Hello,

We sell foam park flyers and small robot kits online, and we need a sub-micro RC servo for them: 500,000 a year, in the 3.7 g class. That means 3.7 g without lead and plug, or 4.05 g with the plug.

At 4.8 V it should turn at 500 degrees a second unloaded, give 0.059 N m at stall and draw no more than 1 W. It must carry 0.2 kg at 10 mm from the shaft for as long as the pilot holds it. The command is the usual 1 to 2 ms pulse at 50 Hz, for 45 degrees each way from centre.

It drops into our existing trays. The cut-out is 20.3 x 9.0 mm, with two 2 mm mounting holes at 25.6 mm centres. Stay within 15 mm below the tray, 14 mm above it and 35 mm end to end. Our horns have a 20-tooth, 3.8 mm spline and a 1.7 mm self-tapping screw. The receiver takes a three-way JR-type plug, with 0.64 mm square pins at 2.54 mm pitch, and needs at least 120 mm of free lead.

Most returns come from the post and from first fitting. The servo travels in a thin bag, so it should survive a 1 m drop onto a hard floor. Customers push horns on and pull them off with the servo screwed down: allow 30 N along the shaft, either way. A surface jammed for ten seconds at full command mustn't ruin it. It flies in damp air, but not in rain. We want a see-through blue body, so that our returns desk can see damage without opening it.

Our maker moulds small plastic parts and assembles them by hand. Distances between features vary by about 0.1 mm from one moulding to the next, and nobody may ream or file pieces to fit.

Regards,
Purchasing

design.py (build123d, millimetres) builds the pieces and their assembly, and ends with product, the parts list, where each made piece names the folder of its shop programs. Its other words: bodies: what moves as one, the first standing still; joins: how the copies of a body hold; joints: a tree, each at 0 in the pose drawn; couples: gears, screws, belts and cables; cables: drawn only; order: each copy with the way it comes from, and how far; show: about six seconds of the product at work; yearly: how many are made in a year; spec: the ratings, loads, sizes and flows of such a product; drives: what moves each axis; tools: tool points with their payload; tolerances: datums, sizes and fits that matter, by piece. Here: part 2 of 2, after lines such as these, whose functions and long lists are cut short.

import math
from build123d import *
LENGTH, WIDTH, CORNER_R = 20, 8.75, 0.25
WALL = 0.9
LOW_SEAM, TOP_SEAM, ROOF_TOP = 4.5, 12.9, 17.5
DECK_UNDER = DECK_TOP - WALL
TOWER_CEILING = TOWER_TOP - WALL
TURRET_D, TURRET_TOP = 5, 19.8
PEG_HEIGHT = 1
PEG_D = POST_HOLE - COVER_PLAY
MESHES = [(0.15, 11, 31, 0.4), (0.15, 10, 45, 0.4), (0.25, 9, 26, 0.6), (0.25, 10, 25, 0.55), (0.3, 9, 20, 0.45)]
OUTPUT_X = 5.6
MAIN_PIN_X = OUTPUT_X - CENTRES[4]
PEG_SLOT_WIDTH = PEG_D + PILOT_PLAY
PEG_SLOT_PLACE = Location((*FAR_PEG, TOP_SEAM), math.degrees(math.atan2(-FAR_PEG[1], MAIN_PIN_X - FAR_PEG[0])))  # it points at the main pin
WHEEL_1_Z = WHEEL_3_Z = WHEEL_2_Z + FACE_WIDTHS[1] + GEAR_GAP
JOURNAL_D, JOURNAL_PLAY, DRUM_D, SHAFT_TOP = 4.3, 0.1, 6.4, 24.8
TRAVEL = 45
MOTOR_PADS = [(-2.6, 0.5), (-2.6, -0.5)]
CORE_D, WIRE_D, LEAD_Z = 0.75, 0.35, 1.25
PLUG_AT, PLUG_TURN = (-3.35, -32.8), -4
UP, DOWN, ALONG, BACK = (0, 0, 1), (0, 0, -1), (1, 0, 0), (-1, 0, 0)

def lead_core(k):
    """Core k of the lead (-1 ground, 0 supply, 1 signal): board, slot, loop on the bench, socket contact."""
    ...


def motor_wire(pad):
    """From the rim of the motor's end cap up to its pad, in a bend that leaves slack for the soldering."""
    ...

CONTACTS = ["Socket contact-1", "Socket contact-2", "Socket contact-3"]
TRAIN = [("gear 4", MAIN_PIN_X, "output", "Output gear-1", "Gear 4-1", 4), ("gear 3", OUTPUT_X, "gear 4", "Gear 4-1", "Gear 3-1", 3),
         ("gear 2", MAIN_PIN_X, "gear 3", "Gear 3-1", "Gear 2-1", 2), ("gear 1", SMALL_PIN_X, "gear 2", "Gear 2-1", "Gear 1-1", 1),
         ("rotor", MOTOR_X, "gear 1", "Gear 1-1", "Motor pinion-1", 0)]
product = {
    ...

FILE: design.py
    "joins": [
        ["Main pin-1", "Middle case-1", "press"],
        ["Small pin-1", "Middle case-1", "press"],
        ["Motor-1", "Middle case-1", "glue"],
        ["Potentiometer-1", "Middle case-1", "glue"],
        ["Potentiometer-1", "Control board-1", "solder"],
        ["Motor pinion-1", "Motor rotor-1", "press"],
        ["Output gear-1", "Potentiometer shaft-1", "press"],
        ["Label-1", "Middle case-1", "glue"],
        ["Label-1", "Bottom cover-1", "glue"],
        *[[contact, "Plug housing-1", "snap"] for contact in CONTACTS],
    ],
    "joints": [
        # The range is the controller's; the stop in the tower lies beyond it, and inside the potentiometer's 200 degrees
        {"name": "output", "type": "hinge", "on": "case", "moves": "output", "at": [OUTPUT_X, 0, TOWER_CEILING], "axis": UP, "range": [-TRAVEL, TRAVEL]},
        *[{"name": name, "type": "hinge", "on": "case", "moves": name, "at": [x, 0, WHEEL_3_Z], "axis": UP} for name, x, *_ in TRAIN],
    ],
    "couples": [{"follows": name, "drive": ahead, "ratio": -MESHES[mesh][2] / MESHES[mesh][1], "between": [pinion_copy, wheel_copy]}
                for name, _, ahead, wheel_copy, pinion_copy, mesh in TRAIN],
    # 0.49 mN m and 17000 rpm through 204:1: 0.12 s for 60 degrees, and 59 mN m stalled, as teeth and bores are greased (friction 0.15, 59% in all);
    # a third of stall for good. At stall, with one tooth carrying all, the roots of the last three meshes bear 42, 45 and 44 MPa, and acetal
    # yields at 65. With the motor held, teeth and bearings leave the output 2.6 degrees of play
    "drives": [{"joint": "output", "by": ["Motor-1", "Motor rotor-1"], "rated": 0.02, "peak": 0.059, "speed": 500, "brake": False}],
    "tools": [{"on": "Output gear-1", "at": [OUTPUT_X, 0, SHAFT_TOP], "payload_kg": 0.2}],
    # Supply rail: 3.6 to 4.8 V, 0.3 A at most, from the receiver through the red and black cores to J1; the receiver's switch cuts it.
    # Command: 1 to 2 ms pulses at 50 Hz through the white core and R1 to U1, which holds longer and shorter ones to the output's range.
    # Motor: 0.2 A stalled, from the H-bridge U2 (1.8 A), which U1 switches, through the pads M1 and its two flying leads; U1 eases a stall after 2 s.
    # Potentiometer: 1 mA from the supply rail; its three pins stand in RV1's holes, and U1 reads its wiper. There is no brake, fan or stop button.
    "cables": [
        *[{"d": CORE_D, "finish": f"{colour} plastic", "through": lead_core(k)} for k, colour in ((-1, "black"), (0, "#e02818"), (1, "white"))],
        *[{"d": WIRE_D, "finish": f"{colour} plastic", "through": motor_wire(pad)} for pad, colour in zip(MOTOR_PADS, ("red", "blue"))],
    ],
    "order": [
        {"put": ["Middle case-1"]},
        {"put": ["Main pin-1", "Small pin-1"], "from": UP, "travel": 8},
        # From below, with the case turned over. The potentiometer comes set to the middle of its track, with its shaft's flat over its body's
        {"put": ["Potentiometer-1", "Potentiometer shaft-1"], "from": DOWN, "travel": 20},
        {"group": "motor", "steps": [{"put": ["Motor-1", "Motor rotor-1"]}, {"put": ["Motor pinion-1"], "from": UP, "travel": 4}]},
        {"put": ["@motor"], "from": DOWN, "travel": 16},
        # The bare board drops over the potentiometer's pins onto its ribs; the pins, the motor's leads and the lead are soldered on its open face
        {"put": ["Control board-1"], "from": DOWN, "travel": 8},
        {"put": ["Plug housing-1"], "from": UP, "travel": 10},
        {"put": CONTACTS, "from": [math.cos(math.radians(PLUG_TURN)), math.sin(math.radians(PLUG_TURN)), 0], "travel": 14},
        # From above. Shafts, thrust pads, teeth and the journal get a film of silicone grease for plastics, 10 mg in all.
        # The output gear goes on with its key toward the main pin, and the free train turns to let its teeth in
        *[{"put": [copy], "from": UP, "travel": 10} for copy in ("Gear 2-1", "Gear 1-1", "Gear 3-1", "Gear 4-1", "Output gear-1")],
        {"put": ["Top cover-1"], "from": UP, "travel": 14},
        # The lead is held against the tongue's end while the bottom cover goes on
        {"put": ["Bottom cover-1"], "from": DOWN, "travel": 8},
        {"put": ["Case screw-1", "Case screw-2"], "from": DOWN, "travel": 18},
        {"put": ["Label-1"], "from": [0, -1, 0], "travel": 5},
    ],
    "show": [
        {"move": {"output": TRAVEL}, "seconds": 1},
        {"move": {"output": -TRAVEL}, "seconds": 1.8},
        {"move": {"output": TRAVEL / 2}, "seconds": 1.2},
        {"move": {"output": -TRAVEL / 2}, "seconds": 1},
        {"move": {"output": 0}, "seconds": 1},
    ],
    # Both pieces are measured from what locates them on each other: the seam, the main pin's hole, and the far peg or its slot
    "tolerances": {piece: {"datums": [[0, (WALL - WIDTH) / 2, TOP_SEAM], [MAIN_PIN_X, 0, pin_z], list((PEG_SLOT_PLACE * Pos(0, -width / 2, PEG_HEIGHT / 2)).position)]}
                   for piece, pin_z, width in (("Top cover", TURRET_TOP, PEG_SLOT_WIDTH), ("Middle case", DECK_UNDER, PEG_D))},
    "spec": {"grams": 4.05, "volts": 4.8, "watts": 1, "loads": [{"joint": "output", "newton_metres": 0.059}]},
}
